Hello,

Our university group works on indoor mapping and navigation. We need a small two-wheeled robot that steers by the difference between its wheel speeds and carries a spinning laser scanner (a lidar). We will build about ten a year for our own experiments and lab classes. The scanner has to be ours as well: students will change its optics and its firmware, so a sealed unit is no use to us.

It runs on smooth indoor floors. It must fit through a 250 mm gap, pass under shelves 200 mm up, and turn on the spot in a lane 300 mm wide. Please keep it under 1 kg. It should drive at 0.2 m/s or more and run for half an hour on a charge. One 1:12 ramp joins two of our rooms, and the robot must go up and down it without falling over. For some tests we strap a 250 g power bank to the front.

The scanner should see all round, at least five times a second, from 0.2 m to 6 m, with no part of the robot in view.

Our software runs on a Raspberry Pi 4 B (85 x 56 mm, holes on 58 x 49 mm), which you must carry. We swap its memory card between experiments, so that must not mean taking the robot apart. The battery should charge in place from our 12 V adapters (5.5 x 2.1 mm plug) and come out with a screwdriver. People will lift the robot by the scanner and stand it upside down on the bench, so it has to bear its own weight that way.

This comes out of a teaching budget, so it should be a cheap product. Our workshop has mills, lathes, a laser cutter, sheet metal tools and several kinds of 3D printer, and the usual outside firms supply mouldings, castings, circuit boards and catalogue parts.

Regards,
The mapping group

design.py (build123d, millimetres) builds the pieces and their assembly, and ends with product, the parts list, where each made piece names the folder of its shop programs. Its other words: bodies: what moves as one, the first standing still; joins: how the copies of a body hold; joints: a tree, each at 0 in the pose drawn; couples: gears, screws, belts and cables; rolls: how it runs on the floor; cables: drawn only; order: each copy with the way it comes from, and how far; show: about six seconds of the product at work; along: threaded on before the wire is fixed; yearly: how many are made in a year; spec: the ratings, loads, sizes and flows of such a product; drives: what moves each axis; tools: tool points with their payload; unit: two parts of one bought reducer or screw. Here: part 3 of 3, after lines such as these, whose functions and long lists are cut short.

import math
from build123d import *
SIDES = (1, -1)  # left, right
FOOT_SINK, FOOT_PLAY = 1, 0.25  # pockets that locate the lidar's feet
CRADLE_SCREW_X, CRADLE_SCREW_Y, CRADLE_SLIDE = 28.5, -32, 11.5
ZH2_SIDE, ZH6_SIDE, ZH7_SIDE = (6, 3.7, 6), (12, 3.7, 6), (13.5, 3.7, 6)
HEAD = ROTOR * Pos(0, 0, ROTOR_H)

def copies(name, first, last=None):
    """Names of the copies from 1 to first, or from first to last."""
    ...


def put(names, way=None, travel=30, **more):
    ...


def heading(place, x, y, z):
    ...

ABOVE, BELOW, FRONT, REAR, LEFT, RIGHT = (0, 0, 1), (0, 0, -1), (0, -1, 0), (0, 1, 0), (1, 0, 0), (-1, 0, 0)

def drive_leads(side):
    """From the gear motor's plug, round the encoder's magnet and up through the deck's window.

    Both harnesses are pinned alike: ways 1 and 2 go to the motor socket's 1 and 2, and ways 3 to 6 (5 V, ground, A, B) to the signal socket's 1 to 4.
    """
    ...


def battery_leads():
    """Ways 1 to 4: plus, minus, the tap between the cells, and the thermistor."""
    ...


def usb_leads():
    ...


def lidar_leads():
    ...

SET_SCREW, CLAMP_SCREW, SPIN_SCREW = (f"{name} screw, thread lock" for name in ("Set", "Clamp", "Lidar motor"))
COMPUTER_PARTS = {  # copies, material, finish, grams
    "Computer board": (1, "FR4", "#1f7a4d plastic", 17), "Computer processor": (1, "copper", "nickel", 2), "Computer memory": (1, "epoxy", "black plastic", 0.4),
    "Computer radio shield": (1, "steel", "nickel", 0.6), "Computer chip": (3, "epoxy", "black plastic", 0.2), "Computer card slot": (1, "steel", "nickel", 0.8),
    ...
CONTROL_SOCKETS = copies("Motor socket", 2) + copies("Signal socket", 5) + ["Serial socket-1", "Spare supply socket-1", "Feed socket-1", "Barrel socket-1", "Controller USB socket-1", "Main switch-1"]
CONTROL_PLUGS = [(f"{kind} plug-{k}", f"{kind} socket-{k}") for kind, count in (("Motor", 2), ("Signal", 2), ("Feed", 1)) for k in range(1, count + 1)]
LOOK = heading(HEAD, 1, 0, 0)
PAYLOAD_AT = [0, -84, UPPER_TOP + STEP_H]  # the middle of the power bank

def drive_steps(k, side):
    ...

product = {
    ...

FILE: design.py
    # The bare robot's centre of mass, with its leads, lies 4 mm ahead of the axle. A hard start, a stop in reverse or a step rocks it onto the rear skid, and it falls back onto its caster.
    # The payload is a power bank of about 250 g. It leans on the decks' front rims, and its user's strap ties it to both front posts; its load is put on their foot
    "tools": [{"on": "Front foot-1", "at": PAYLOAD_AT, "payload_kg": 0.25}],
    # Rails. Battery: 7.4 V, 4.5 A at peak, by the red and black cores to the VH socket under the controller, then through a MOSFET that blocks a reversed pack,
    #   a 5 A fuse and the main switch's MOSFET. The main switch cuts drives and computer; there is no stop button.
    # Charging: 12 V, 0.6 A (10 to 20 V) at the barrel socket, through a resettable fuse and a diode to the controller's charger: 8.4 V, 0.67 A, two hours, main switch off.
    #   The pack stays in place. Its yellow core takes the thermistor to the charger, and its blue core the tap between the cells to the balancer.
    # 5 V, 3 A: the controller's step-down converter. It feeds the controller's logic, both encoders and, by the USB-C lead, the computer.
    #   The spare 5 V socket beside the left motor's is of another series and pin count, so that neither takes the other's plug.
    # Wheel motors: 0.3 A at rated torque and 1 A when stalled, from the two bridges of a TB6612 (1.2 A, 3.2 A peak), two cores each. A resettable fuse in each
    #   (0.35 A held, 0.75 A trips) cuts a jammed motor off within seconds. They brake by shorting; there is no brake.
    # Wheel encoders: 5 V, 10 mA, four cores each, to the controller's processor, which talks to the computer over the lead from a USB 3 port.
    # Lidar: 5 V, 0.45 A, from a USB 2 port of the computer, through the adapter and seven cores to the base board. Its MOSFET switches the
    #   lidar motor (0.1 A, two cores), and the fork on it counts the angle ring's teeth. The coils' driver sleeps until the head turns.
    # Lidar head: 5 to 7 V across the two coils, regulated to 3.3 V, 70 mA, for laser (two cores) and line sensor (six cores).
    #   Data returns as infrared light through the hub.
    "cables": drive_leads(1) + drive_leads(-1) + battery_leads() + usb_leads() + lidar_leads(),
    "order": [
        put("Lower deck-1"),
        put(copies("Insert M3", 11), BELOW, 10),
        put(["Left motor holder-1", "Right motor holder-1"], BELOW, 10),
        put(copies("Holder screw", 7), BELOW, 30),
        put("Holder top screw-1", ABOVE, 30),
        put("Holder nut-1", BELOW, 30),
        *drive_steps(1, 1),
        *drive_steps(2, -1),
        put("Battery pad-1", BELOW, 30),
        put("Rear skid-1", BELOW, 10),
        put(copies("Skid screw", 2), BELOW, 50),
        {"group": "controller", "steps": [put("Controller board-1"), put(CONTROL_SOCKETS, ABOVE, 15), put("Battery socket-1", BELOW, 15)]},
        put(copies("Controller spacer", 4), ABOVE, 15),
        put("@controller", ABOVE, 20),
        put(copies("Controller collar", 4), ABOVE, 15),
        put(copies("Controller screw", 4), ABOVE, 35),
        put(copies("Controller nut", 2), BELOW, 30),
        put(copies("Caster standoff", 2), BELOW, 30),
        put(["Caster housing-1", "Caster ball-1"], BELOW, 10),
        put(copies("Caster screw", 2), BELOW, 30),
        put([plug for plug, _ in CONTROL_PLUGS], ABOVE, 20),
        put("Micro USB plug-1", REAR, 50),
        put(copies("Deck standoff", 4), ABOVE, 30),
        put(copies("Deck screw", 4), BELOW, 50),
        *[{"group": f"rear foot {k}", "steps": [put(f"Rear foot-{k}"), put(f"Insert M3-{11 + k}", ABOVE, 10)]} for k in (1, 2)],
        {"group": "front foot", "steps": [put("Front foot-1"), put(copies("Insert M3", 14, 15), ABOVE, 10)]},
        {"group": "upper deck", "steps": [
            put("Upper deck-1"),
            put(copies("Small insert", 4), ABOVE, 10),
            put(copies("Computer spacer", 4), ABOVE, 10),
            put([copy for name, (count, *_) in COMPUTER_PARTS.items() for copy in copies(name, count)], ABOVE, 20),
            put(copies("Computer sleeve", 2), ABOVE, 20),
            put(copies("Computer front screw", 2) + copies("Computer rear screw", 2), ABOVE, 35),
            *[put(f"@rear foot {k}", path=[[0, 0, FOOT_SINK + 0.3], [side * 15, 0, 0], [0, 0, 30]]) for k, side in enumerate(SIDES, 1)],
            put("@front foot", ABOVE, 30),
            put("Cable clip-1", ABOVE, 30),
            put(copies("Foot screw", 4) + ["Clip screw-1"], BELOW, 20),
            put(copies("Lidar post", 4), ABOVE, 20)]},
        put("@upper deck", ABOVE, 20),
        put(copies("Deck screw", 5, 8), ABOVE, 55),
        {"group": "optics", "steps": [put("Optics carrier-1"), put(["Laser module-1", "Lens-1"], LOOK, 15), put("Line sensor-1", [-v for v in LOOK], 10)]},
        {"group": "head board", "steps": [put("Lidar head board-1"), put(["Small socket-2", "Sensor socket-1"], ABOVE, 10)]},
        {"group": "base board", "steps": [put("Lidar base board-1"), put(["Fixed coil-1", "Angle encoder fork-1"], ABOVE, 10), put(["Link socket-1", "Small socket-1"], BELOW, 10),
                                          put("Small plug-1", FRONT, 25)]},
        {"group": "lidar", "steps": [
            put("Lidar frame-1"),
            put(["Lidar bearing outer ring-1", "Lidar bearing inner ring-1", "Lidar bearing balls-1"], BELOW, 15),
            put("Bearing retainer-1", BELOW, 10),
            put(copies("Retainer screw", 3), BELOW, 15),
            put("Lidar rotor-1", ABOVE, 15),
            put("Angle ring-1", BELOW, 15),
            put(copies("Angle ring screw", 3), BELOW, 15),
            put("Turning coil-1", BELOW, 10),
            put("@head board", ABOVE, 10),
            put(copies("Head board screw", 2), ABOVE, 15),
            put("@optics", ABOVE, 15),
            put(copies("Carrier screw", 2), ABOVE, 25),
            put(["Small plug-2", "Sensor plug-1"], path=[heading(HEAD, ZH2_SIDE[2] - 0.5, 0, 0), [0, 0, 20]]),
            put(["Lidar motor-1", "Lidar motor shaft-1"], BELOW, 20),
            put(copies(SPIN_SCREW, 2), ABOVE, 30),
            put("Motor pulley-1", ABOVE, 25),
            put("@base board", BELOW, 20),
            put(copies("Base board screw", 2), BELOW, 25),
            put(copies("USB adapter spacer", 2), BELOW, 15),
            put(["USB adapter board-1", "USB adapter link socket-1", "USB adapter socket-1"], BELOW, 15),
            put(copies("USB adapter screw", 2), BELOW, 25),
            put(copies("Link plug", 2), REAR, 20),
            put("Belt-1", in_place="wound"),  # an endless ring, stretched over rotor and pulley by hand
            put("Lidar head cover-1", ABOVE, 25),
            put(copies("Cover screw", 3), ABOVE, 30)]},
        put("@lidar", ABOVE, 30),
        put(copies("Lidar screw", 4), ABOVE, 35),
        put(copies("USB-A plug", 2) + ["Micro USB plug-2"], REAR, 60),
        put("USB-C plug-1", LEFT, 45),
        {"group": "battery", "steps": [put("Battery cradle-1"), put("Battery-1", ABOVE, 25)]},
        put("@battery", path=[[0, 0, -2], [0, CRADLE_SLIDE, 0], [0, 0, -45]]),
        put(copies("Cradle screw", 2), BELOW, 45),
        put("Battery plug-1", BELOW, 50),
    ],
    "show": [
        {"move": {"lidar motor": 1764}, "seconds": 1, "steady": True},
        {"move": {"roll": 300, "lidar motor": 5292}, "seconds": 2, "steady": True},
        {"move": {"lidar motor": 7056}, "seconds": 1, "steady": True},
        {"move": {"roll": 0, "lidar motor": 10584}, "seconds": 2, "steady": True},
    ],
    "spec": {"grams": 800, "volts": 7.4, "watts": 9, "run_hours": 0.5},
}
